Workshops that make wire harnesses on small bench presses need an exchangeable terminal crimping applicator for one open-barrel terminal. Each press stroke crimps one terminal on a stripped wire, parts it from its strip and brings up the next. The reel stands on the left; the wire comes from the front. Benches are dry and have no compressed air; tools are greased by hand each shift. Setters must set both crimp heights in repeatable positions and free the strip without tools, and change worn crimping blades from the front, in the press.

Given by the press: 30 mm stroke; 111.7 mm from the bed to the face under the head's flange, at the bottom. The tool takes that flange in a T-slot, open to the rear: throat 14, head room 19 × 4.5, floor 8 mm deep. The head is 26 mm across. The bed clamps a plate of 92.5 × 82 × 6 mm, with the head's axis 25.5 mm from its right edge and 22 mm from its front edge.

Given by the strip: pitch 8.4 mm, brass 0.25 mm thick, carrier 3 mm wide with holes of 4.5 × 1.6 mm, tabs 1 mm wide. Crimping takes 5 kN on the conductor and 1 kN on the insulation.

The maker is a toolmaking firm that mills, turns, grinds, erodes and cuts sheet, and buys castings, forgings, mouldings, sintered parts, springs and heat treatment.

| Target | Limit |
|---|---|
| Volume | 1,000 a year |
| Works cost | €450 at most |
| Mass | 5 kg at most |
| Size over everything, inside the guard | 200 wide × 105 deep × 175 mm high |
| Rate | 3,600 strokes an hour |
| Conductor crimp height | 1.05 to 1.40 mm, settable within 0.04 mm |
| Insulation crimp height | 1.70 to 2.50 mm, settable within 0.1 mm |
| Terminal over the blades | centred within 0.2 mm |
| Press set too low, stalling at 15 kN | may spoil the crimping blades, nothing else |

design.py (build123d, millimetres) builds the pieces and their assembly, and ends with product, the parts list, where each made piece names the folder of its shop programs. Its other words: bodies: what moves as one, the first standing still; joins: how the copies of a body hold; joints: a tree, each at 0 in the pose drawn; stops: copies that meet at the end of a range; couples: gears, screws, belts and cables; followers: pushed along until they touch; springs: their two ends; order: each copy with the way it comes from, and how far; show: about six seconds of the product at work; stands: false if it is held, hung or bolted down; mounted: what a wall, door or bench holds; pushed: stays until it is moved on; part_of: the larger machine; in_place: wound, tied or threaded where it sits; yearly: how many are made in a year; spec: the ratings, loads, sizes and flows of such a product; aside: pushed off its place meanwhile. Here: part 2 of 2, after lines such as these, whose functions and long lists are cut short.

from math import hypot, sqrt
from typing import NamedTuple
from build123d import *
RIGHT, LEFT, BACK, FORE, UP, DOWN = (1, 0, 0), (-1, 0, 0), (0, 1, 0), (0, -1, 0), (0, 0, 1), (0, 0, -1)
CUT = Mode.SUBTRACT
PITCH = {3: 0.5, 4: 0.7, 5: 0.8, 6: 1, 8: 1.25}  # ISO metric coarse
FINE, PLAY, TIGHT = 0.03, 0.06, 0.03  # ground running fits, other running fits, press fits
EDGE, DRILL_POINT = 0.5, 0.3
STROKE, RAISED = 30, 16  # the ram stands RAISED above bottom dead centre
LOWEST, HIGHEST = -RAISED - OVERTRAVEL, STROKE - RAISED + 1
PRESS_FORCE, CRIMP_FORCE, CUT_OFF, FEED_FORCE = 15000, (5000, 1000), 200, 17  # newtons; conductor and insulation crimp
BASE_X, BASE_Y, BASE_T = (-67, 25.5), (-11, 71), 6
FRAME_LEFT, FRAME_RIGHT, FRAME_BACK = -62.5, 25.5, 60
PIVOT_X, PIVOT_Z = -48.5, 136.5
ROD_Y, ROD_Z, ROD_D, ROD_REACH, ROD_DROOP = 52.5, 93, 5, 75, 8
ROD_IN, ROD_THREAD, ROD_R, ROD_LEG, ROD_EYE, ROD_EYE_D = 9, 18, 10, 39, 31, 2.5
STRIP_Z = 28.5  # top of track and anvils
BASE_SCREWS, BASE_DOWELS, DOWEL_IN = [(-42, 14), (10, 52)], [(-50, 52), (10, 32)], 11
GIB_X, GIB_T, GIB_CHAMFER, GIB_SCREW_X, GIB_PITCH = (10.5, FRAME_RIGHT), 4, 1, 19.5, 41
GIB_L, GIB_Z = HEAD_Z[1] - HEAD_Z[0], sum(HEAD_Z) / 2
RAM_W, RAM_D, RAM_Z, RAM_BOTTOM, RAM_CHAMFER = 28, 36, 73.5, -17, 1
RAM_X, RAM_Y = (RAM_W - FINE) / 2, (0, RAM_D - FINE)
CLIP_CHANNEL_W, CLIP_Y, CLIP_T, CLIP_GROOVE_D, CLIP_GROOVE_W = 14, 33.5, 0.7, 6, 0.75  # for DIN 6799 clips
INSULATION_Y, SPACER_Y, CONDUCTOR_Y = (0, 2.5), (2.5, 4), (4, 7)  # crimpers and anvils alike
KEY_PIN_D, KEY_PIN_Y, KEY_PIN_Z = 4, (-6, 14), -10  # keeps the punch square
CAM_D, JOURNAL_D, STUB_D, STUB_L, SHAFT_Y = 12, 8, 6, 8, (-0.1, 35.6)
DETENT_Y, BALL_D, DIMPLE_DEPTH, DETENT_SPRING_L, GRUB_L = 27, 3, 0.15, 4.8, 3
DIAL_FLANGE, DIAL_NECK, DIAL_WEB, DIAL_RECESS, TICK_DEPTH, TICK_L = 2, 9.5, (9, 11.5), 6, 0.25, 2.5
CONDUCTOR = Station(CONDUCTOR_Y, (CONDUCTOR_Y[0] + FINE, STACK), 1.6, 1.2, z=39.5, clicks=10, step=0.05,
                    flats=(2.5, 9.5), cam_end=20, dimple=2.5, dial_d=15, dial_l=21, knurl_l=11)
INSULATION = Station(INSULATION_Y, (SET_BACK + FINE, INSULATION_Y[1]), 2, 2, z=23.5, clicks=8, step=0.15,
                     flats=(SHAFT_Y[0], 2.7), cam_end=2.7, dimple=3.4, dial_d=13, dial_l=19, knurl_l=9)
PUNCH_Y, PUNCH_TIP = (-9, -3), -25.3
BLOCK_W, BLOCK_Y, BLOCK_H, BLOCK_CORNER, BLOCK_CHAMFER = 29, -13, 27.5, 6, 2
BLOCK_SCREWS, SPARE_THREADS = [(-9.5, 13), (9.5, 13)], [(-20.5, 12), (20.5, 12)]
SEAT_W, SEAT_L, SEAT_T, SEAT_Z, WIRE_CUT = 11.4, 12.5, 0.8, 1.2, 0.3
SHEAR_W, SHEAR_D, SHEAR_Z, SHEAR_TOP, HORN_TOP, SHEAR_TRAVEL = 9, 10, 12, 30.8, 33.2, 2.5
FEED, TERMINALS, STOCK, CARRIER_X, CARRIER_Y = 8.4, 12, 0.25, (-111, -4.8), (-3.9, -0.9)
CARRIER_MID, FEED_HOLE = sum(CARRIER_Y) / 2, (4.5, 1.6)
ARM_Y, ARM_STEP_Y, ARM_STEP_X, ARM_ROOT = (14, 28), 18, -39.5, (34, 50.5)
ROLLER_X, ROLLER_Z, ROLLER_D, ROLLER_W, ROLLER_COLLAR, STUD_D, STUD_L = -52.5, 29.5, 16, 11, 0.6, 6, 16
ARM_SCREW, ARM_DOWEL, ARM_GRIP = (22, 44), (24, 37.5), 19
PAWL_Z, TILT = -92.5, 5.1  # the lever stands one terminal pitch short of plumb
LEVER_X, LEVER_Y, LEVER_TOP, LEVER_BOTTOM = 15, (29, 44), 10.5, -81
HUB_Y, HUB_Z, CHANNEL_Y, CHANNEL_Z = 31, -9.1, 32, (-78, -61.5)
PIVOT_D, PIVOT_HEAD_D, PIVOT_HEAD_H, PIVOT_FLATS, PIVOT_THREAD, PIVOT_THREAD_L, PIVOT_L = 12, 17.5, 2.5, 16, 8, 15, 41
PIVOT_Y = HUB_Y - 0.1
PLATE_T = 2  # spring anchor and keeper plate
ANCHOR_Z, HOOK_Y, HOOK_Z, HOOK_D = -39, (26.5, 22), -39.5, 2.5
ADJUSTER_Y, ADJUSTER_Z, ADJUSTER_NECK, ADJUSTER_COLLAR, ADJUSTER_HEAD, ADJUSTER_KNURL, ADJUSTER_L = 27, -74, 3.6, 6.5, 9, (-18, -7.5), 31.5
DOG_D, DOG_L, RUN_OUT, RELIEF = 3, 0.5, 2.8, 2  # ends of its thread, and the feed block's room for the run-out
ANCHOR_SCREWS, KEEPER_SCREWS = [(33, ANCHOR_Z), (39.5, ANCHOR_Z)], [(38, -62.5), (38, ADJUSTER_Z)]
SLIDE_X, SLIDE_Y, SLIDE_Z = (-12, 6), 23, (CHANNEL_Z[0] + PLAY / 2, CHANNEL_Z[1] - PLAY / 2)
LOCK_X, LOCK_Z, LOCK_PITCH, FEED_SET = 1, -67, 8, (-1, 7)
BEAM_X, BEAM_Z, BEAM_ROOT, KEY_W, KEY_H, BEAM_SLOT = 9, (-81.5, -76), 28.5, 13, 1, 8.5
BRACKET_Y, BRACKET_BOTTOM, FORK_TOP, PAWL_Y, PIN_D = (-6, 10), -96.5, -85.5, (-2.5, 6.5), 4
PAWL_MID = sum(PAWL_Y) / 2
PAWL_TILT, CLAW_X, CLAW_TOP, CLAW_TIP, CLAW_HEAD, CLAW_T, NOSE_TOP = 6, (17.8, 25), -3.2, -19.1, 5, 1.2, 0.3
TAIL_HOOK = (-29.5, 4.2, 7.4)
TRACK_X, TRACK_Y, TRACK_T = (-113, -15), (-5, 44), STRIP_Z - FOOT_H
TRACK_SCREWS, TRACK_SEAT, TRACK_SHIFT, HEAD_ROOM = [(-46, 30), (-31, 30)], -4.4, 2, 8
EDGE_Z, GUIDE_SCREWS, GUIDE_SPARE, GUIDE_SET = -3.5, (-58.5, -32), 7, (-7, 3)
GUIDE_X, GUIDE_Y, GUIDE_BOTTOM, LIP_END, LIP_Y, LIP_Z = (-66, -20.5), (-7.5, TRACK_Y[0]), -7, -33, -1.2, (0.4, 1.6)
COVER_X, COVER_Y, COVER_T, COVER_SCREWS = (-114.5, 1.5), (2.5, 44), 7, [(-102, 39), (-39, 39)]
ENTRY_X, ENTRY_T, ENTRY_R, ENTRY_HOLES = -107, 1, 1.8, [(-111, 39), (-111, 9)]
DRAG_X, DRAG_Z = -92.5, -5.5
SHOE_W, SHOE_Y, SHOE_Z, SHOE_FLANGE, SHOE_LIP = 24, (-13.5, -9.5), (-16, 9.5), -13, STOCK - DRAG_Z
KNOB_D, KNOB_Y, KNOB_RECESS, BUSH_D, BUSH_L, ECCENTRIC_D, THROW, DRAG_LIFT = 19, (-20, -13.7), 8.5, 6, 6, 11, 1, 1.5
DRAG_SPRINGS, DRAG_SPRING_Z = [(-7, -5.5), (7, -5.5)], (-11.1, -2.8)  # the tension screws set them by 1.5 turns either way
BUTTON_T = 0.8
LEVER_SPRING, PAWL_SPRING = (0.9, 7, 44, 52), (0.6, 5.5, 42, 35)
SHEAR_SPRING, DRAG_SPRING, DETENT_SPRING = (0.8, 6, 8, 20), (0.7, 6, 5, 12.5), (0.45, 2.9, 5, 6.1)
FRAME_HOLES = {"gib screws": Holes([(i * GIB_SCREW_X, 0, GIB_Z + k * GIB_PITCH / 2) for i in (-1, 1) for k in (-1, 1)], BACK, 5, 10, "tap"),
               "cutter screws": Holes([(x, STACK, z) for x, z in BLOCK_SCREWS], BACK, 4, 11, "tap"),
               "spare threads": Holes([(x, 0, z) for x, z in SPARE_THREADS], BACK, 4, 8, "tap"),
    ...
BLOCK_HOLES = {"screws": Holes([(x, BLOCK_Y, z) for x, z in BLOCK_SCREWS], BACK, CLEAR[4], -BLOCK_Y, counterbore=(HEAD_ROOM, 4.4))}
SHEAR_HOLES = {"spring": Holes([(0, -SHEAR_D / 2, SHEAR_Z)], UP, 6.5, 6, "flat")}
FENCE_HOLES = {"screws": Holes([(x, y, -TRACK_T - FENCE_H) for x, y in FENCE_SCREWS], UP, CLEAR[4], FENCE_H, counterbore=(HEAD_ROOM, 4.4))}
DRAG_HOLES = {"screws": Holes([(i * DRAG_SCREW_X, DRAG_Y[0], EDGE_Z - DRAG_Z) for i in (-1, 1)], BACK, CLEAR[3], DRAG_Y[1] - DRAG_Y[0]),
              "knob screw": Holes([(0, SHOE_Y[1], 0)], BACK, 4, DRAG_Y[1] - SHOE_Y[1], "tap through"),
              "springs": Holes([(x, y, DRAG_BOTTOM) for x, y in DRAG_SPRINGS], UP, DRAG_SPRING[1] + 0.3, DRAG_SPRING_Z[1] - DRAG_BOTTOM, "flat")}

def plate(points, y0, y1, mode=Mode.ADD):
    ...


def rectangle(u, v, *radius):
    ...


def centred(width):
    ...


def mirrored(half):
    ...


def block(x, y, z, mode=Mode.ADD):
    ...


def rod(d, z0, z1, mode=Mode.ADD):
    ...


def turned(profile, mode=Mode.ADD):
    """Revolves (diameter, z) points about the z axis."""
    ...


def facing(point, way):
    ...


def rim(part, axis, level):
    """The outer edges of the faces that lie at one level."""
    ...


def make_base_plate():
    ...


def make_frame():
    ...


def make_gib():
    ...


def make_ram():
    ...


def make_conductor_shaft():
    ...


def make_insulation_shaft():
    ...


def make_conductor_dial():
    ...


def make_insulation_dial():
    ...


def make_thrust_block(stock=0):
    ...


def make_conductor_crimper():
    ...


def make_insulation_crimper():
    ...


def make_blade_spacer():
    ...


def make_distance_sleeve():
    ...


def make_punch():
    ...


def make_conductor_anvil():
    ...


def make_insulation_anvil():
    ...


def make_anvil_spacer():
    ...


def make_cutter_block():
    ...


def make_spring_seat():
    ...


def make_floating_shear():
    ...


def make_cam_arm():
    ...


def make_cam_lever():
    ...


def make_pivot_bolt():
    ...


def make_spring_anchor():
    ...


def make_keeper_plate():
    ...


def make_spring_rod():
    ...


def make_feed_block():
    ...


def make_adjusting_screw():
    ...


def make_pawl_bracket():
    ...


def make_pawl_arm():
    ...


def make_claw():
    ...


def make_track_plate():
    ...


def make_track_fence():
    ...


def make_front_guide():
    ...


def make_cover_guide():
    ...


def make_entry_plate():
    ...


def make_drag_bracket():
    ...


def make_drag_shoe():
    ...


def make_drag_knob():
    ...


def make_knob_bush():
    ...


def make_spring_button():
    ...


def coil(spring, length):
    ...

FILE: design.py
# Bought parts
CAP = {3: (5.5, 2.5), 4: (7, 3), 5: (8.5, 4)}  # ISO 4762 head and key
BUTTON = {3: (5.7, 1.65, 2), 4: (7.6, 2.2, 2.5)}  # ISO 7380 head, height and key
NUT = {5: (8, 4.7), 6: (10, 5.2), 8: (13, 6.8)}  # ISO 4032
WASHER = {4: (4.3, 9, 0.8), 5: (5.3, 10, 1)}  # ISO 7089


def shank(d, length, top=0):
    return [(0.76 * d, -length), (d, 0.12 * d - length), (d, top)]


def hexagon(flats, z0, z1, mode):
    with BuildSketch(Plane.XY.offset(z0)) as sketch:
        RegularPolygon(flats / 2, 6, major_radius=False)
    extrude(sketch.sketch, z1 - z0, mode=mode)


def make_cap_screw(d, length):
    head, key = CAP[d]
    with BuildPart() as screw:
        turned(shank(d, length) + [(head, 0), (head, 0.9 * d), (0.9 * head, d)])
        hexagon(key, 0.45 * d, d, CUT)
    return screw.part


def make_button_screw(d, length):
    head, height, key = BUTTON[d]
    with BuildPart() as screw:
        turned(shank(d, length) + [(head, 0), (head, height)])
        fillet(rim(screw, Axis.Z, height), 0.85 * height)
        hexagon(key, 0.4 * height, height, CUT)
    return screw.part


def make_base_screw():
    with BuildPart() as screw:
        turned(shank(6, 16, -3.72) + [(13.44, 0)])
        hexagon(4, -2.6, 0, CUT)
    return screw.part


def make_grub_screw():
    with BuildPart() as screw:
        turned(shank(4, GRUB_L))
        hexagon(2, -1.2, 0, CUT)
    return screw.part


def make_nut(d):
    flats, height = NUT[d]
    with BuildPart() as nut:
        turned([(0.98 * flats, 0), (1.2 * flats, d / 8), (1.2 * flats, height - d / 8), (0.98 * flats, height)])
        hexagon(flats, 0, height, Mode.INTERSECT)
        Hole(d / 2)
    return nut.part


def make_pivot_nut():
    height = NUT[PIVOT_THREAD][1]
    with BuildPart() as nut:
        add(make_nut(PIVOT_THREAD))
        turned([(12.2, height), (10.4, 9.2)])  # ISO 7040 collar with its nylon ring
        Hole(PIVOT_THREAD / 2)
    return nut.part


def make_washer(d):
    bore, outside, thickness = WASHER[d]
    with BuildPart() as washer:
        rod(outside, 0, thickness)
        Hole(bore / 2)
    return washer.part


def make_dowel(d, length):
    with BuildPart() as pin:
        rod(d, 0, length)
        chamfer(pin.edges().filter_by(GeomType.CIRCLE), d / 10)
    return pin.part


def make_clip():
    with BuildPart() as clip:
        rod(12, 0, CLIP_T)
        Hole(CLIP_GROOVE_D / 2)
        block((0, 6), centred(5.3), (0, CLIP_T), CUT)
    return clip.part


def make_ball():
    with BuildPart() as ball:
        Sphere(BALL_D / 2)
    return ball.part


def make_roller_stud():
    end = ROLLER_W + ROLLER_COLLAR
    with BuildPart() as stud:
        turned(shank(STUD_D, STUD_L) + [(11, 0), (11, EDGE), (8, EDGE), (8, end + 0.1), (11, end + 0.1), (11, end + ROLLER_COLLAR)])
    return stud.part


def make_roller():
    with BuildPart() as ring:
        rod(ROLLER_D, ROLLER_COLLAR, ROLLER_COLLAR + ROLLER_W)
        Hole((8 + PLAY) / 2)
    return ring.part


def make_terminal_strip():
    def barrel(s, height):
        root, tip = s.width / 2 - 0.1, s.width / 2 + height / 6
        return mirrored([(root, 0, 0.6), (tip, height), (tip - STOCK, height), (root - 0.2, STOCK, 0.35)])

    with BuildPart() as terminal:
        block(centred(1), (CARRIER_Y[1], 20), (0, STOCK))
        for s, height in ((INSULATION, 3.5), (CONDUCTOR, 2.4)):
            plate(barrel(s, height), s.y[0] + 0.2, s.y[1] - 0.1)
        plate(rectangle(centred(2.2), (0, 2.4), 0.5), 9, 20)
        plate(rectangle(centred(2.2 - 2 * STOCK), (STOCK, 2.4 - STOCK)), 9, 20, CUT)
    claw = point(ON_PAWL, CLAW_X[1], 0, CLAW_TIP)[0]
    with BuildPart() as strip:
        block(CARRIER_X, CARRIER_Y, (0, STOCK))
        with Locations(*[(-FEED * (k + 1), 0) for k in range(TERMINALS)]):
            add(terminal.part)
        with Locations(*[(claw + FEED * (2 - k), CARRIER_MID) for k in range(TERMINALS)]):
            block((-FEED_HOLE[0], 0), centred(FEED_HOLE[1]), (0, STOCK), CUT)
    return strip.part


# Where the groups stand
def point(place, x=0, y=0, z=0):
    return tuple((place * Pos(x, y, z)).position)


ON_BASE = Pos(0, 0, BASE_T)
ON_RAM = ON_BASE * Pos(0, 0, RAM_Z)
ON_TRACK = ON_BASE * Pos(0, 0, STRIP_Z)
ON_DRAG = ON_TRACK * Pos(DRAG_X, 0, DRAG_Z)
ON_LEVER = ON_BASE * Pos(PIVOT_X, 0, PIVOT_Z) * Rot(Y=TILT)
ON_PAWL = ON_LEVER * Pos(0, 0, PAWL_Z) * Rot(Y=-TILT - PAWL_TILT)
ON_ROD = ON_BASE * Pos(FRAME_LEFT, ROD_Y, ROD_Z) * Rot(X=ROD_DROOP)
TO_FRONT, TO_BACK, TO_LEFT, TO_RIGHT, TO_FLOOR = Rot(X=90), Rot(X=-90), Rot(Y=-90), Rot(Y=90), Rot(X=180)

# Ends of the springs; a hook ends at the far side of its loop
LEVER_SPRING_ENDS = point(ON_ROD, -ROD_REACH - 0.4, -ROD_EYE), point(ON_LEVER, -LEVER_X + 1, HOOK_Y[0], HOOK_Z - 2)
PAWL_SPRING_ENDS = point(ON_PAWL * Pos(TAIL_HOOK), 0.5, 1.3, -3.4), point(ON_LEVER * Pos(-LEVER_X, HOOK_Y[1], HOOK_Z), -0.5, 0.5, 0.3)
SHEAR_SPRING_ENDS = [point(ON_BASE, 0, -SHEAR_D / 2, z) for z in (SEAT_Z + SEAT_T, SHEAR_Z + SHEAR_HOLES["spring"].depth)]
ON_BALLS = [ON_RAM * Pos(s.ball_x, DETENT_Y, s.z) for s in (CONDUCTOR, INSULATION)]
BALL_SEAT = sqrt(BALL_D ** 2 - (DETENT_SPRING[1] - 2 * DETENT_SPRING[0]) ** 2) / 2


def span(ends):
    return Vector(ends[1]) - Vector(ends[0])


def make_lever_spring():
    return coil(LEVER_SPRING, span(LEVER_SPRING_ENDS).length)


def make_pawl_spring():
    return coil(PAWL_SPRING, span(PAWL_SPRING_ENDS).length)


def make_shear_spring():
    return coil(SHEAR_SPRING, span(SHEAR_SPRING_ENDS).length)


def make_drag_spring():
    return coil(DRAG_SPRING, DRAG_SPRING_Z[1] - DRAG_SPRING_Z[0])


def make_detent_spring():
    return coil(DETENT_SPRING, DETENT_SPRING_L)


if __name__ == "__main__":
    DIALS = (CONDUCTOR, INSULATION)
    LEVER_SIDE = ON_LEVER * Plane.YZ.offset(-LEVER_X - PLATE_T).location
    W4, W5 = WASHER[4][2], WASHER[5][2]
    assembly = Compound(children=[
        ON_BASE * make_base_plate(),  # Base plate-1
        ON_BASE * make_frame(),  # Frame-1
        *[Pos(x, y, 0.18) * TO_FLOOR * make_base_screw() for x, y in BASE_SCREWS],  # Base screw
        *[ON_BASE * Pos(x, y, DOWEL_IN) * TO_FLOOR * make_dowel(6, 16) for x, y in BASE_DOWELS],  # Base dowel
        *[ON_BASE * Pos(0, 0, GIB_Z) * Rot(Y=turn) * make_gib() for turn in (180, 0)],  # Gib
        *[ON_BASE * Pos(x, -GIB_T, z) * TO_FRONT * make_cap_screw(5, 12) for x, _, z in FRAME_HOLES["gib screws"].at],  # Gib screw
        ON_BASE * make_conductor_anvil(),  # Conductor anvil-1
        ON_BASE * make_anvil_spacer(),  # Anvil spacer-1
        ON_BASE * make_insulation_anvil(),  # Insulation anvil-1
        ON_BASE * make_floating_shear(),  # Floating shear-1
        Pos(SHEAR_SPRING_ENDS[0]) * make_shear_spring(),  # Shear spring-1
        ON_BASE * make_cutter_block(),  # Cutter block-1
        ON_BASE * Pos(0, BLOCK_Y + 0.3, SEAT_Z) * make_spring_seat(),  # Spring seat-1
        *[ON_BASE * Pos(x, BLOCK_Y + BLOCK_HOLES["screws"].counterbore[1], z) * TO_FRONT * make_cap_screw(4, 25) for x, z in BLOCK_SCREWS],  # Cutter screw
        ON_RAM * make_ram(),  # Ram-1
        ON_RAM * make_thrust_block(),  # Thrust block-1
        ON_RAM * Pos(0, KEY_PIN_Y[0], KEY_PIN_Z) * TO_BACK * make_dowel(KEY_PIN_D, KEY_PIN_Y[1] - KEY_PIN_Y[0]),  # Key pin-1
        ON_RAM * Pos(0, 0, CONDUCTOR.z) * TO_BACK * make_conductor_shaft(),  # Conductor shaft-1
        ON_RAM * Pos(0, 0, INSULATION.z) * TO_BACK * make_insulation_shaft(),  # Insulation shaft-1
        ON_RAM * Pos(0, SHAFT_Y[0], CONDUCTOR.z) * TO_FRONT * make_conductor_dial(),  # Conductor dial-1
        ON_RAM * Pos(0, SHAFT_Y[0], INSULATION.z) * TO_FRONT * make_insulation_dial(),  # Insulation dial-1
        *[ON_RAM * Pos(0, SHAFT_Y[0] - DIAL_WEB[1], s.z) * TO_FRONT * make_cap_screw(3, 8) for s in DIALS],  # Dial screw
        *[ON_RAM * Pos(0, CLIP_Y, s.z) * TO_BACK * Rot(Z=turn) * make_clip() for s, turn in zip(DIALS, (90, -90))],  # Shaft clip
        *[ball * make_ball() for ball in ON_BALLS],  # Detent ball
        *[ball * Pos(BALL_SEAT, 0) * TO_RIGHT * make_detent_spring() for ball in ON_BALLS],  # Detent spring
        *[ball * Pos(BALL_SEAT + DETENT_SPRING_L + GRUB_L, 0) * TO_RIGHT * make_grub_screw() for ball in ON_BALLS],  # Detent screw
        ON_RAM * make_conductor_crimper(),  # Conductor crimper-1
        ON_RAM * make_blade_spacer(),  # Blade spacer-1
        ON_RAM * make_insulation_crimper(),  # Insulation crimper-1
        ON_RAM * TO_BACK * make_distance_sleeve(),  # Distance sleeve-1
        ON_RAM * make_punch(),  # Punch-1
        ON_RAM * Pos(0, PUNCH_Y[0]) * TO_FRONT * make_washer(5),  # Blade washer-1
        ON_RAM * Pos(0, PUNCH_Y[0] - W5) * TO_FRONT * make_cap_screw(5, 25),  # Blade screw-1
        ON_RAM * make_cam_arm(),  # Cam arm-1
        ON_RAM * Pos(-RAM_X - ARM_GRIP, *ARM_SCREW) * TO_LEFT * make_cap_screw(5, 25),  # Arm screw-1
        ON_RAM * Pos(6 - RAM_X, *ARM_DOWEL) * TO_LEFT * make_dowel(4, 12),  # Arm dowel-1
        ON_RAM * Pos(ROLLER_X, ARM_Y[1], ROLLER_Z) * TO_BACK * make_roller_stud(),  # Roller stud-1
        ON_RAM * Pos(ROLLER_X, ARM_Y[1], ROLLER_Z) * TO_BACK * make_roller(),  # Roller-1
        ON_RAM * Pos(ROLLER_X, ARM_STEP_Y, ROLLER_Z) * TO_FRONT * make_nut(STUD_D),  # Roller nut-1
        ON_LEVER * make_cam_lever(),  # Cam lever-1
        ON_BASE * Pos(PIVOT_X, PIVOT_Y, PIVOT_Z) * Rot(Y=-22) * TO_BACK * make_pivot_bolt(),  # Pivot bolt-1
        ON_BASE * Pos(PIVOT_X, FRAME_BACK, PIVOT_Z) * TO_BACK * make_pivot_nut(),  # Pivot nut-1
        LEVER_SIDE * make_spring_anchor(),  # Spring anchor-1
        LEVER_SIDE * make_keeper_plate(),  # Keeper plate-1
        *[LEVER_SIDE * Pos(p) * TO_FLOOR * make_button_screw(3, 5) for p in ANCHOR_SCREWS + KEEPER_SCREWS],  # Side screw
        ON_ROD * make_spring_rod(),  # Spring rod-1
        ON_ROD * TO_LEFT * make_nut(ROD_D),  # Rod nut-1
        facing(LEVER_SPRING_ENDS[0], span(LEVER_SPRING_ENDS)) * make_lever_spring(),  # Lever spring-1
        facing(PAWL_SPRING_ENDS[0], span(PAWL_SPRING_ENDS)) * Rot(Z=35) * make_pawl_spring(),  # Pawl spring-1
        ON_LEVER * make_feed_block(),  # Feed block-1
        ON_LEVER * Pos(-LEVER_X, ADJUSTER_Y, ADJUSTER_Z) * TO_RIGHT * make_adjusting_screw(),  # Adjusting screw-1
        ON_LEVER * Pos(LOCK_X, SLIDE_Y, LOCK_Z) * TO_FRONT * make_washer(4),  # Washer-1
        ON_LEVER * Pos(LOCK_X, SLIDE_Y - W4, LOCK_Z) * TO_FRONT * make_cap_screw(4, 16),  # Lock screw-1
        ON_LEVER * make_pawl_bracket(),  # Pawl bracket-1
        ON_LEVER * Pos(0, PAWL_MID, BEAM_Z[1]) * make_washer(4),  # Washer-2
        ON_LEVER * Pos(0, PAWL_MID, BEAM_Z[1] + W4) * make_button_screw(4, 10),  # Bracket screw-1
        ON_LEVER * Pos(0, BRACKET_Y[0], PAWL_Z) * TO_BACK * make_dowel(PIN_D, 16),  # Pawl pin-1
        ON_PAWL * make_pawl_arm(),  # Pawl arm-1
        ON_PAWL * make_claw(),  # Claw-1
        ON_PAWL * Pos(sum(CLAW_X) / 2, PAWL_MID, NOSE_TOP) * make_cap_screw(3, 8),  # Claw screw-1
        ON_TRACK * make_track_plate(),  # Track plate-1
        *[ON_TRACK * Pos(x, y, TRACK_SEAT) * make_cap_screw(4, 12) for x, y in TRACK_SCREWS],  # Track screw
        ON_TRACK * make_track_fence(),  # Track fence-1
        *[ON_TRACK * Pos(x, y, z + FENCE_HOLES["screws"].counterbore[1]) * TO_FLOOR * make_cap_screw(4, 16) for x, y, z in FENCE_HOLES["screws"].at],  # Fence screw
        ON_TRACK * make_front_guide(),  # Front guide-1
        *[ON_TRACK * Pos(x, GUIDE_Y[0], EDGE_Z) * TO_FRONT * make_cap_screw(4, 8) for x in GUIDE_SCREWS],  # Guide screw
        ON_TRACK * make_cover_guide(),  # Cover guide-1
        *[ON_TRACK * Pos(x, y, COVER_T) * make_washer(4) for x, y in COVER_SCREWS],  # Washer
        *[ON_TRACK * Pos(x, y, COVER_T + W4) * make_cap_screw(4, 14) for x, y in COVER_SCREWS],  # Cover screw
        ON_TRACK * make_entry_plate(),  # Entry plate-1
        ON_TRACK * Pos(*ENTRY_HOLES[0], COVER_T + ENTRY_T) * make_cap_screw(4, 6),  # Entry screw-1
        ON_DRAG * make_drag_bracket(),  # Drag bracket-1
        *[ON_DRAG * Pos(p) * TO_FRONT * make_cap_screw(3, 10) for p in DRAG_HOLES["screws"].at],  # Drag screw
        ON_DRAG * make_drag_shoe(),  # Drag shoe-1
        *[ON_DRAG * Pos(x, y, DRAG_SPRING_Z[0]) * make_drag_spring() for x, y in DRAG_SPRINGS],  # Drag spring
        *[ON_DRAG * Pos(x, y, DRAG_SPRING_Z[0]) * make_spring_button() for x, y in DRAG_SPRINGS],  # Spring button
        *[ON_DRAG * Pos(x, y, DRAG_SPRING_Z[0] - BUTTON_T - 10) * TO_FLOOR * make_cap_screw(4, 10) for x, y in DRAG_SPRINGS],  # Tension screw
        ON_DRAG * Pos(0, KNOB_Y[1]) * TO_FRONT * make_drag_knob(),  # Drag knob-1
        ON_DRAG * Pos(0, SHOE_Y[1]) * TO_FRONT * make_knob_bush(),  # Knob bush-1
        ON_DRAG * Pos(0, SHOE_Y[1] - BUSH_L) * TO_FRONT * make_cap_screw(4, 10),  # Knob screw-1
        ON_TRACK * make_terminal_strip(),  # Terminal strip-1
    ])

# The product
C45, ALLOY, D2, O1 = "steel C45", "alloy steel 42CrMo4", "tool steel D2", "tool steel O1"
FREE, SHEET, WIRE = "free-cutting steel 11SMnPb30", "steel DC01", "spring steel"
BLACK, BRIGHT = "blackened steel", "steel"
MADE = [("cast iron", "#9a5a36 paint", ["Frame"]),
        (C45, BLACK, ["Base plate", "Cam arm", "Feed block", "Pawl bracket", "Pawl arm", "Track plate", "Track fence", "Front guide",
                      "Cover guide", "Drag bracket", "Drag shoe", "Drag knob"]),
        (ALLOY, BLACK, ["Ram", "Gib", "Cam lever", "Pivot bolt", "Spring rod"]),
        (D2, BRIGHT, ["Conductor crimper", "Insulation crimper", "Conductor anvil", "Insulation anvil", "Floating shear"]),
        (O1, BRIGHT, ["Blade spacer", "Anvil spacer", "Cutter block", "Thrust block", "Distance sleeve", "Conductor shaft", "Insulation shaft"]),
        (O1, BLACK, ["Punch", "Claw"]),
        (FREE, BLACK, ["Conductor dial", "Insulation dial", "Adjusting screw", "Knob bush", "Spring button"]),
        (SHEET, BLACK, ["Spring anchor", "Keeper plate"]),
        (WIRE, BLACK, ["Entry plate", "Lever spring"]),
        (WIRE, BRIGHT, ["Spring seat", "Pawl spring", "Shear spring", "Drag spring", "Detent spring"])]
BLACK_PARTS = {"Base screw": "ISO10642 M6x16", "Gib screw": "ISO4762 M5x12", "Cutter screw": "ISO4762 M4x25", "Dial screw": "ISO4762 M3x8",
               "Shaft clip": "DIN6799 6", "Blade washer": "ISO7089 M5", "Blade screw": "ISO4762 M5x25",
               "Arm screw": "ISO4762 M5x25", "Side screw": "ISO7380 M3x5", "Washer": "ISO7089 M4", "Lock screw": "ISO4762 M4x16",
               "Bracket screw": "ISO7380 M4x10", "Claw screw": "ISO4762 M3x8", "Track screw": "ISO4762 M4x12", "Fence screw": "ISO4762 M4x16",
               "Guide screw": "ISO4762 M4x8", "Cover screw": "ISO4762 M4x14", "Entry screw": "ISO4762 M4x6", "Drag screw": "ISO4762 M3x10",
               "Detent screw": "ISO4026 M4x3 with locking patch", "Tension screw": "ISO4762 M4x10 with locking patch",
               "Knob screw": "ISO4762 M4x10 with locking patch", "Pivot nut": "ISO7040 M8", "Rod nut": "ISO4032 M5"}
BRIGHT_PARTS = {"Base dowel": "ISO2338 6x16", "Arm dowel": "ISO2338 4x12", "Detent ball": "BALL 3",
                "Pawl pin": "hardened dowel pin ISO 8734 4x16", "Key pin": "hardened dowel pin ISO 8734 4x20",
                "Roller nut": "ISO4032 M6", "Roller": "cam follower KR16", "Roller stud": "cam follower KR16"}
PIECES = {name: {"folder": name.lower().replace(" ", "_"), "material": material, "finish": finish}
          for material, finish, names in MADE for name in names}
PIECES |= {name: {"bought": size, "finish": finish} for parts, finish in ((BLACK_PARTS, BLACK), (BRIGHT_PARTS, BRIGHT)) for name, size in parts.items()}
PIECES["Terminal strip"] = {"bought": "open-barrel terminals on carrier strip", "material": "brass C260", "finish": "zinc steel",
                            "flexible": True}


def thread(piece, male, d, start, end):
    PIECES[piece]["threads"] = [{"male": male, "d": d, "pitch": PITCH[d], "from": start, "to": end}]


thread("Roller stud", True, STUD_D, (0, 0, -STUD_L / 2), (0, 0, -STUD_L))
thread("Spring rod", True, ROD_D, (ROD_IN - ROD_THREAD, 0, 0), (ROD_IN, 0, 0))
thread("Frame", False, ROD_D, (FRAME_LEFT, ROD_Y, ROD_Z), (FRAME_LEFT + FRAME_HOLES["spring rod"].depth, ROD_Y, ROD_Z))
thread("Adjusting screw", True, 4, (0, 0, RUN_OUT), (0, 0, ADJUSTER_L - DOG_L))
thread("Feed block", False, 4, *[(x, ADJUSTER_Y, ADJUSTER_Z) for x in (SLIDE_X[0] + RELIEF, SLIDE_X[1])])


def joint(name, kind, on, at, axis, **more):
    return {"name": name, "type": kind, "on": on, "moves": name, "at": at, "axis": axis, **more}


def stop(name, at, *between):
    return {"joint": name, "at": at, "between": between}


def put(way, *copies, travel=40):
    """One step for each copy, all from one side."""
    return [{"put": [copy], "from": way, "travel": travel} for copy in copies]


def group(name, first, *steps):
    return [{"group": name, "steps": [{"put": [first]}, *steps]}]


LEVER_LEFT, LEVER_RIGHT = (point(Rot(Y=TILT), x) for x in (-1, 1))
LEVER_UP, PAWL_UP = (point(Rot(Y=tilt), z=1) for tilt in (TILT, -PAWL_TILT))
product = {
    "name": "Side-feed terminal crimping applicator",
    "yearly": 1000,
    "part_of": "terminal crimping press",
    "stands": False,
    "mounted": ["Base plate-1"],
    "pieces": PIECES,
    "spec": {"size": [177, 93, 156.5], "grams": 4500,
             "mates": [["Ram-1", "crimp press head flange"], ["Base plate-1", "crimp press bed clamp"]],  # the press maker's own sizes
             "work": [{"drive": "ram", "by": "motor", "out": "shear", "travel": 1, "newtons": CUT_OFF, "rated": PRESS_FORCE},
                      {"drive": "ram", "by": "motor", "out": "lever", "travel": 12, "newtons": -PAWL_Z * FEED_FORCE, "rated": PRESS_FORCE},
                      {"drive": "drag knob", "by": "finger", "out": "drag shoe", "travel": DRAG_LIFT}],
             "loads": [{"on": "Conductor anvil-1", "newtons": CRIMP_FORCE[0], "way": DOWN, "at": point(ON_TRACK, 0, sum(CONDUCTOR_Y) / 2)},
                       {"on": "Insulation anvil-1", "newtons": CRIMP_FORCE[1], "way": DOWN, "at": point(ON_TRACK, 0, sum(INSULATION_Y) / 2)}]},
    "bodies": {
        "frame": ["Frame-1"],
        "ram": ["Ram-1", "Cam arm-1", "Arm screw-1", "Arm dowel-1", "Roller stud-1", "Roller nut-1", "Distance sleeve-1", "Blade spacer-1",
                "Punch-1", "Key pin-1", "Blade washer-1", "Blade screw-1", "Detent screw-1", "Detent screw-2", "Detent spring-1", "Detent spring-2"],
        "roller": ["Roller-1"],
        "conductor dial": ["Conductor shaft-1", "Conductor dial-1", "Dial screw-1", "Shaft clip-1"],
        "insulation dial": ["Insulation shaft-1", "Insulation dial-1", "Dial screw-2", "Shaft clip-2"],
        "detent 1": ["Detent ball-1"],
        "detent 2": ["Detent ball-2"],
        "thrust block": ["Thrust block-1"],
        "conductor crimper": ["Conductor crimper-1"],
        "insulation crimper": ["Insulation crimper-1"],
        "shear": ["Floating shear-1"],
        "lever": ["Cam lever-1", "Spring anchor-1", "Keeper plate-1", *[f"Side screw-{k}" for k in (1, 2, 3, 4)], "Pawl spring-1"],
        "lock": ["Lock screw-1", "Washer-1"],
        "adjuster": ["Adjusting screw-1"],
        "feed block": ["Feed block-1", "Pawl bracket-1", "Washer-2", "Bracket screw-1", "Pawl pin-1"],
        "pawl": ["Pawl arm-1", "Claw-1", "Claw screw-1"],
        "guide screw 1": ["Guide screw-1"],
        "guide screw 2": ["Guide screw-2"],
        "front guide": ["Front guide-1"],
        "drag knob": ["Drag knob-1"],
        "drag shoe": ["Drag shoe-1", "Tension screw-1", "Tension screw-2", "Spring button-1", "Spring button-2"],
        "strip": ["Terminal strip-1"]},
    # Base and arm dowels are m6 in H7: a light drive fit
    "joins": [["Base dowel-1", "Frame-1", "press"], ["Base dowel-2", "Frame-1", "press"], ["Arm dowel-1", "Cam arm-1", "press"],
              ["Pawl pin-1", "Pawl bracket-1", "press"], ["Key pin-1", "Ram-1", "press"], ["Spring seat-1", "Cutter block-1", "press"],
              ["Conductor dial-1", "Conductor shaft-1", "press"], ["Insulation dial-1", "Insulation shaft-1", "press"]],
    "joints": [
        # The press head holds the ram by its T-slot; out of the press it sinks to its lower stop
        joint("ram", "slide", "frame", point(ON_RAM, 0, RAM_D / 2, 15), UP, range=[LOWEST, HIGHEST], holds_by="load"),
        joint("roller", "hinge", "ram", point(ON_RAM, ROLLER_X, ARM_Y[1] + ROLLER_W / 2, ROLLER_Z), BACK),
        joint("conductor dial", "hinge", "ram", point(ON_RAM, 0, DETENT_Y, CONDUCTOR.z), FORE, holds_by=["Detent ball-1", "Conductor shaft-1"]),
        joint("insulation dial", "hinge", "ram", point(ON_RAM, 0, DETENT_Y, INSULATION.z), FORE, holds_by=["Detent ball-2", "Insulation shaft-1"]),
        *[joint(f"detent {k}", "slide", "ram", point(ball), RIGHT, range=[0, 1]) for k, ball in enumerate(ON_BALLS, 1)],
        *[joint(name, "slide", "ram", point(ON_RAM, 0, sum(s.blade) / 2, z), UP, range=[-s.drop, s.rise], holds_by="load")
          for name, s, z in (("thrust block", CONDUCTOR, INSULATION.z), ("conductor crimper", CONDUCTOR, 0), ("insulation crimper", INSULATION, 0))],
        joint("shear", "slide", "frame", SHEAR_SPRING_ENDS[1], UP, range=[-SHEAR_TRAVEL, 0]),
        joint("lever", "hinge", "frame", point(ON_LEVER, 0, sum(LEVER_Y) / 2), BACK, range=[-TILT - 1, 9.5]),  # the groove ends it a little sooner
        # Lock and guide screws need half a turn to free their settings, but can come right out
        joint("lock", "screw", "lever", point(ON_LEVER, LOCK_X, CHANNEL_Y, LOCK_Z), FORE, pitch=PITCH[4], range=[0, 180]),
        joint("adjuster", "hinge", "lever", point(ON_LEVER, -LEVER_X, ADJUSTER_Y, ADJUSTER_Z), LEVER_LEFT,
              range=[360 * x / PITCH[4] for x in FEED_SET], after={"lock": 180}),
        joint("feed block", "slide", "lever", point(ON_LEVER, 0, CHANNEL_Y, LOCK_Z), LEVER_RIGHT, range=FEED_SET, after={"lock": 180},
              holds_by=["Washer-1", "Feed block-1"]),
        joint("pawl", "hinge", "feed block", point(ON_PAWL, 0, PAWL_MID), FORE, range=[-7, 14.5]),
        *[joint(f"guide screw {k}", "screw", "frame", point(ON_TRACK, x, TRACK_Y[0], EDGE_Z), FORE, pitch=PITCH[4], range=[0, 180])
          for k, x in enumerate(GUIDE_SCREWS, 1)],
        joint("front guide", "slide", "frame", point(ON_TRACK, sum(GUIDE_X) / 2, TRACK_Y[0], EDGE_Z), RIGHT, range=GUIDE_SET,
              after={"guide screw 1": 180, "guide screw 2": 180}, holds_by=["Guide screw-1", "Front guide-1"]),
        # The lifted shoe holds the knob on dead centre; in work its eccentric hangs clear below
        joint("drag knob", "hinge", "frame", point(ON_DRAG, 0, KNOB_Y[1]), FORE, holds_by=["Drag shoe-1", "Drag knob-1"]),
        joint("drag shoe", "slide", "frame", point(ON_DRAG, 0, SHOE_Y[1]), UP, range=[0, DRAG_LIFT]),
        joint("strip", "slide", "frame", point(ON_TRACK, DRAG_X, CARRIER_MID), RIGHT, range=[-FEED, 2 * FEED])],  # it runs on from a reel
    "stops": [stop("ram", LOWEST, "Conductor crimper-1", "Conductor anvil-1"), stop("ram", HIGHEST, "Roller-1", "Cam lever-1"),
              stop("shear", 0, "Floating shear-1", "Insulation anvil-1"), stop("shear", -SHEAR_TRAVEL, "Floating shear-1", "Insulation anvil-1"),
              stop("conductor crimper", -CONDUCTOR.drop, "Conductor crimper-1", "Distance sleeve-1"),
              stop("insulation crimper", -INSULATION.drop, "Insulation crimper-1", "Distance sleeve-1"),
              *[stop("feed block", x, "Feed block-1", "Lock screw-1") for x in FEED_SET],
              *[stop("front guide", x, "Front guide-1", "Guide screw-1") for x in GUIDE_SET]],
    "couples": [{"follows": "feed block", "drive": "adjuster", "ratio": PITCH[4] / 360, "between": ["Feed block-1", "Adjusting screw-1"]}],
    "followers": [{"joint": "lever", "between": ["Cam lever-1", "Roller-1"], "pushed": True},  # its spring also takes up the groove's play
                  {"joint": "pawl", "between": ["Claw-1", "Front guide-1", "Track plate-1"], "toward": -1},
                  {"joint": "strip", "between": ["Terminal strip-1", "Claw-1"], "pushed": True},
                  {"joint": "shear", "between": ["Floating shear-1", "Punch-1"], "toward": 1},
                  {"joint": "drag shoe", "between": ["Drag shoe-1", "Drag knob-1"], "toward": -1},
                  {"joint": "detent 1", "between": ["Detent ball-1", "Conductor shaft-1"], "toward": -1},
                  {"joint": "detent 2", "between": ["Detent ball-2", "Insulation shaft-1"], "toward": -1},
                  {"joint": "thrust block", "between": ["Thrust block-1", "Conductor shaft-1"], "toward": 1},
                  {"joint": "conductor crimper", "between": ["Conductor crimper-1", "Thrust block-1"], "toward": 1},
                  {"joint": "insulation crimper", "between": ["Insulation crimper-1", "Insulation shaft-1"], "toward": 1}],
    "springs": [
        {"copy": "Lever spring-1", "from": ["frame", LEVER_SPRING_ENDS[0]], "to": ["lever", LEVER_SPRING_ENDS[1]]},
        {"copy": "Pawl spring-1", "from": ["pawl", PAWL_SPRING_ENDS[0]], "to": ["lever", PAWL_SPRING_ENDS[1]]},
        {"copy": "Shear spring-1", "from": ["frame", SHEAR_SPRING_ENDS[0]], "to": ["shear", SHEAR_SPRING_ENDS[1]]},
        *[{"copy": f"Drag spring-{k}", "from": ["drag shoe", point(ON_DRAG, *p, DRAG_SPRING_Z[0])],
           "to": ["frame", point(ON_DRAG, *p, DRAG_SPRING_Z[1])]} for k, p in enumerate(DRAG_SPRINGS, 1)],
        *[{"copy": f"Detent spring-{k}", "from": [f"detent {k}", point(ball, BALL_SEAT)],
           "to": ["ram", point(ball, BALL_SEAT + DETENT_SPRING_L)]} for k, ball in enumerate(ON_BALLS, 1)]],
    # Springs go in at their fitted length: a blade holds the drag springs in while the shoe slides under them
    "order": [
        {"put": ["Frame-1"]},
        *put(DOWN, "Base dowel-1", "Base dowel-2", "Base plate-1", "Base screw-1", "Base screw-2"),
        *group("cutter", "Cutter block-1", *put(FORE, "Spring seat-1"), *put(UP, "Shear spring-1", "Floating shear-1")),
        *put(FORE, "Conductor anvil-1", "Anvil spacer-1", "Insulation anvil-1", "@cutter", "Cutter screw-1", "Cutter screw-2"),
        *group("track", "Track plate-1", *put(DOWN, "Track fence-1", "Fence screw-1", "Fence screw-2"),
               *put(FORE, "Drag bracket-1", "Drag screw-1", "Drag screw-2"),
               *put(DOWN, "Drag spring-1", "Drag spring-2", "Spring button-1", "Spring button-2"),
               *put(FORE, "Drag shoe-1", "Drag knob-1", "Knob bush-1", "Knob screw-1"), *put(DOWN, "Tension screw-1", "Tension screw-2")),
        *put(LEFT, "@track", travel=90),
        *put(UP, "Track screw-1", "Track screw-2", travel=150),
        *put(LEFT, "Cover guide-1", travel=120),
        *put(UP, "Washer-3", "Washer-4", "Cover screw-1", "Cover screw-2", "Entry plate-1", "Entry screw-1", travel=150),
        *put(FORE, "Front guide-1", "Guide screw-1", "Guide screw-2"),
        *group("ram", "Ram-1", *put(FORE, "Key pin-1"), *put(RIGHT, "Thrust block-1"),
               {"put": ["Conductor shaft-1"], "from": FORE, "travel": 40, "aside": {"Thrust block-1": [0, 0, -CONDUCTOR.drop]}},
               *put(FORE, "Insulation shaft-1", "Conductor dial-1", "Insulation dial-1", "Dial screw-1", "Dial screw-2"),
               *put(UP, "Shaft clip-1"), *put(DOWN, "Shaft clip-2", travel=50),
               *put(RIGHT, *[f"Detent {part}-{k}" for k in (1, 2) for part in ("ball", "spring", "screw")]),
               *put(LEFT, "Arm dowel-1", "Cam arm-1", "Arm screw-1", travel=60),
               {"put": ["Roller stud-1", "Roller-1"], "from": BACK, "travel": 40}, *put(FORE, "Roller nut-1", travel=50),
               *put(BACK, "Cam lever-1"), *put(LEVER_LEFT, "Spring anchor-1", "Keeper plate-1", *[f"Side screw-{k}" for k in (1, 2, 3, 4)])),
        *put(UP, "@ram", travel=100),
        *put(FORE, "Pivot bolt-1", "Gib-1", "Gib-2", *[f"Gib screw-{k}" for k in (1, 2, 3, 4)], "Conductor crimper-1", "Blade spacer-1", travel=90),
        *put(BACK, "Pivot nut-1"),
        {"put": ["Insulation crimper-1"], "path": [[0, 0, -2], [0, -30, 0]]},
        *put(FORE, "Distance sleeve-1", "Punch-1", "Blade washer-1", "Blade screw-1"),
        *group("pawl", "Claw-1", *put(PAWL_UP, "Pawl arm-1", "Claw screw-1", "Pawl bracket-1"), *put(FORE, "Pawl pin-1")),
        {"put": ["@pawl"], "path": [[0, 0, 4], [0, -40, 0]]},
        *group("feed", "Feed block-1", *put(LEVER_LEFT, "Adjusting screw-1")),
        *put(FORE, "@feed", "Washer-1", "Lock screw-1", travel=60),
        *put(LEVER_UP, "Washer-2", "Bracket screw-1", travel=100),
        *group("rod", "Spring rod-1", *put(RIGHT, "Rod nut-1")),
        *put(LEFT, "@rod", travel=110),
        *put(FORE, "Lever spring-1", "Pawl spring-1", travel=60),
        {"put": ["Terminal strip-1"], "in_place": "threaded"}],

    "show": [{"move": {"ram": -RAISED}, "seconds": 1.5}, {"move": {"ram": 0}, "seconds": 1},
             {"move": {"ram": 7}, "seconds": 2, "steady": True}, {"move": {"ram": STROKE - RAISED}, "seconds": 0.5},
             {"move": {"conductor dial": 72, "insulation dial": 90}, "seconds": 1}, {"move": {"drag knob": 180}, "seconds": 1}],
}
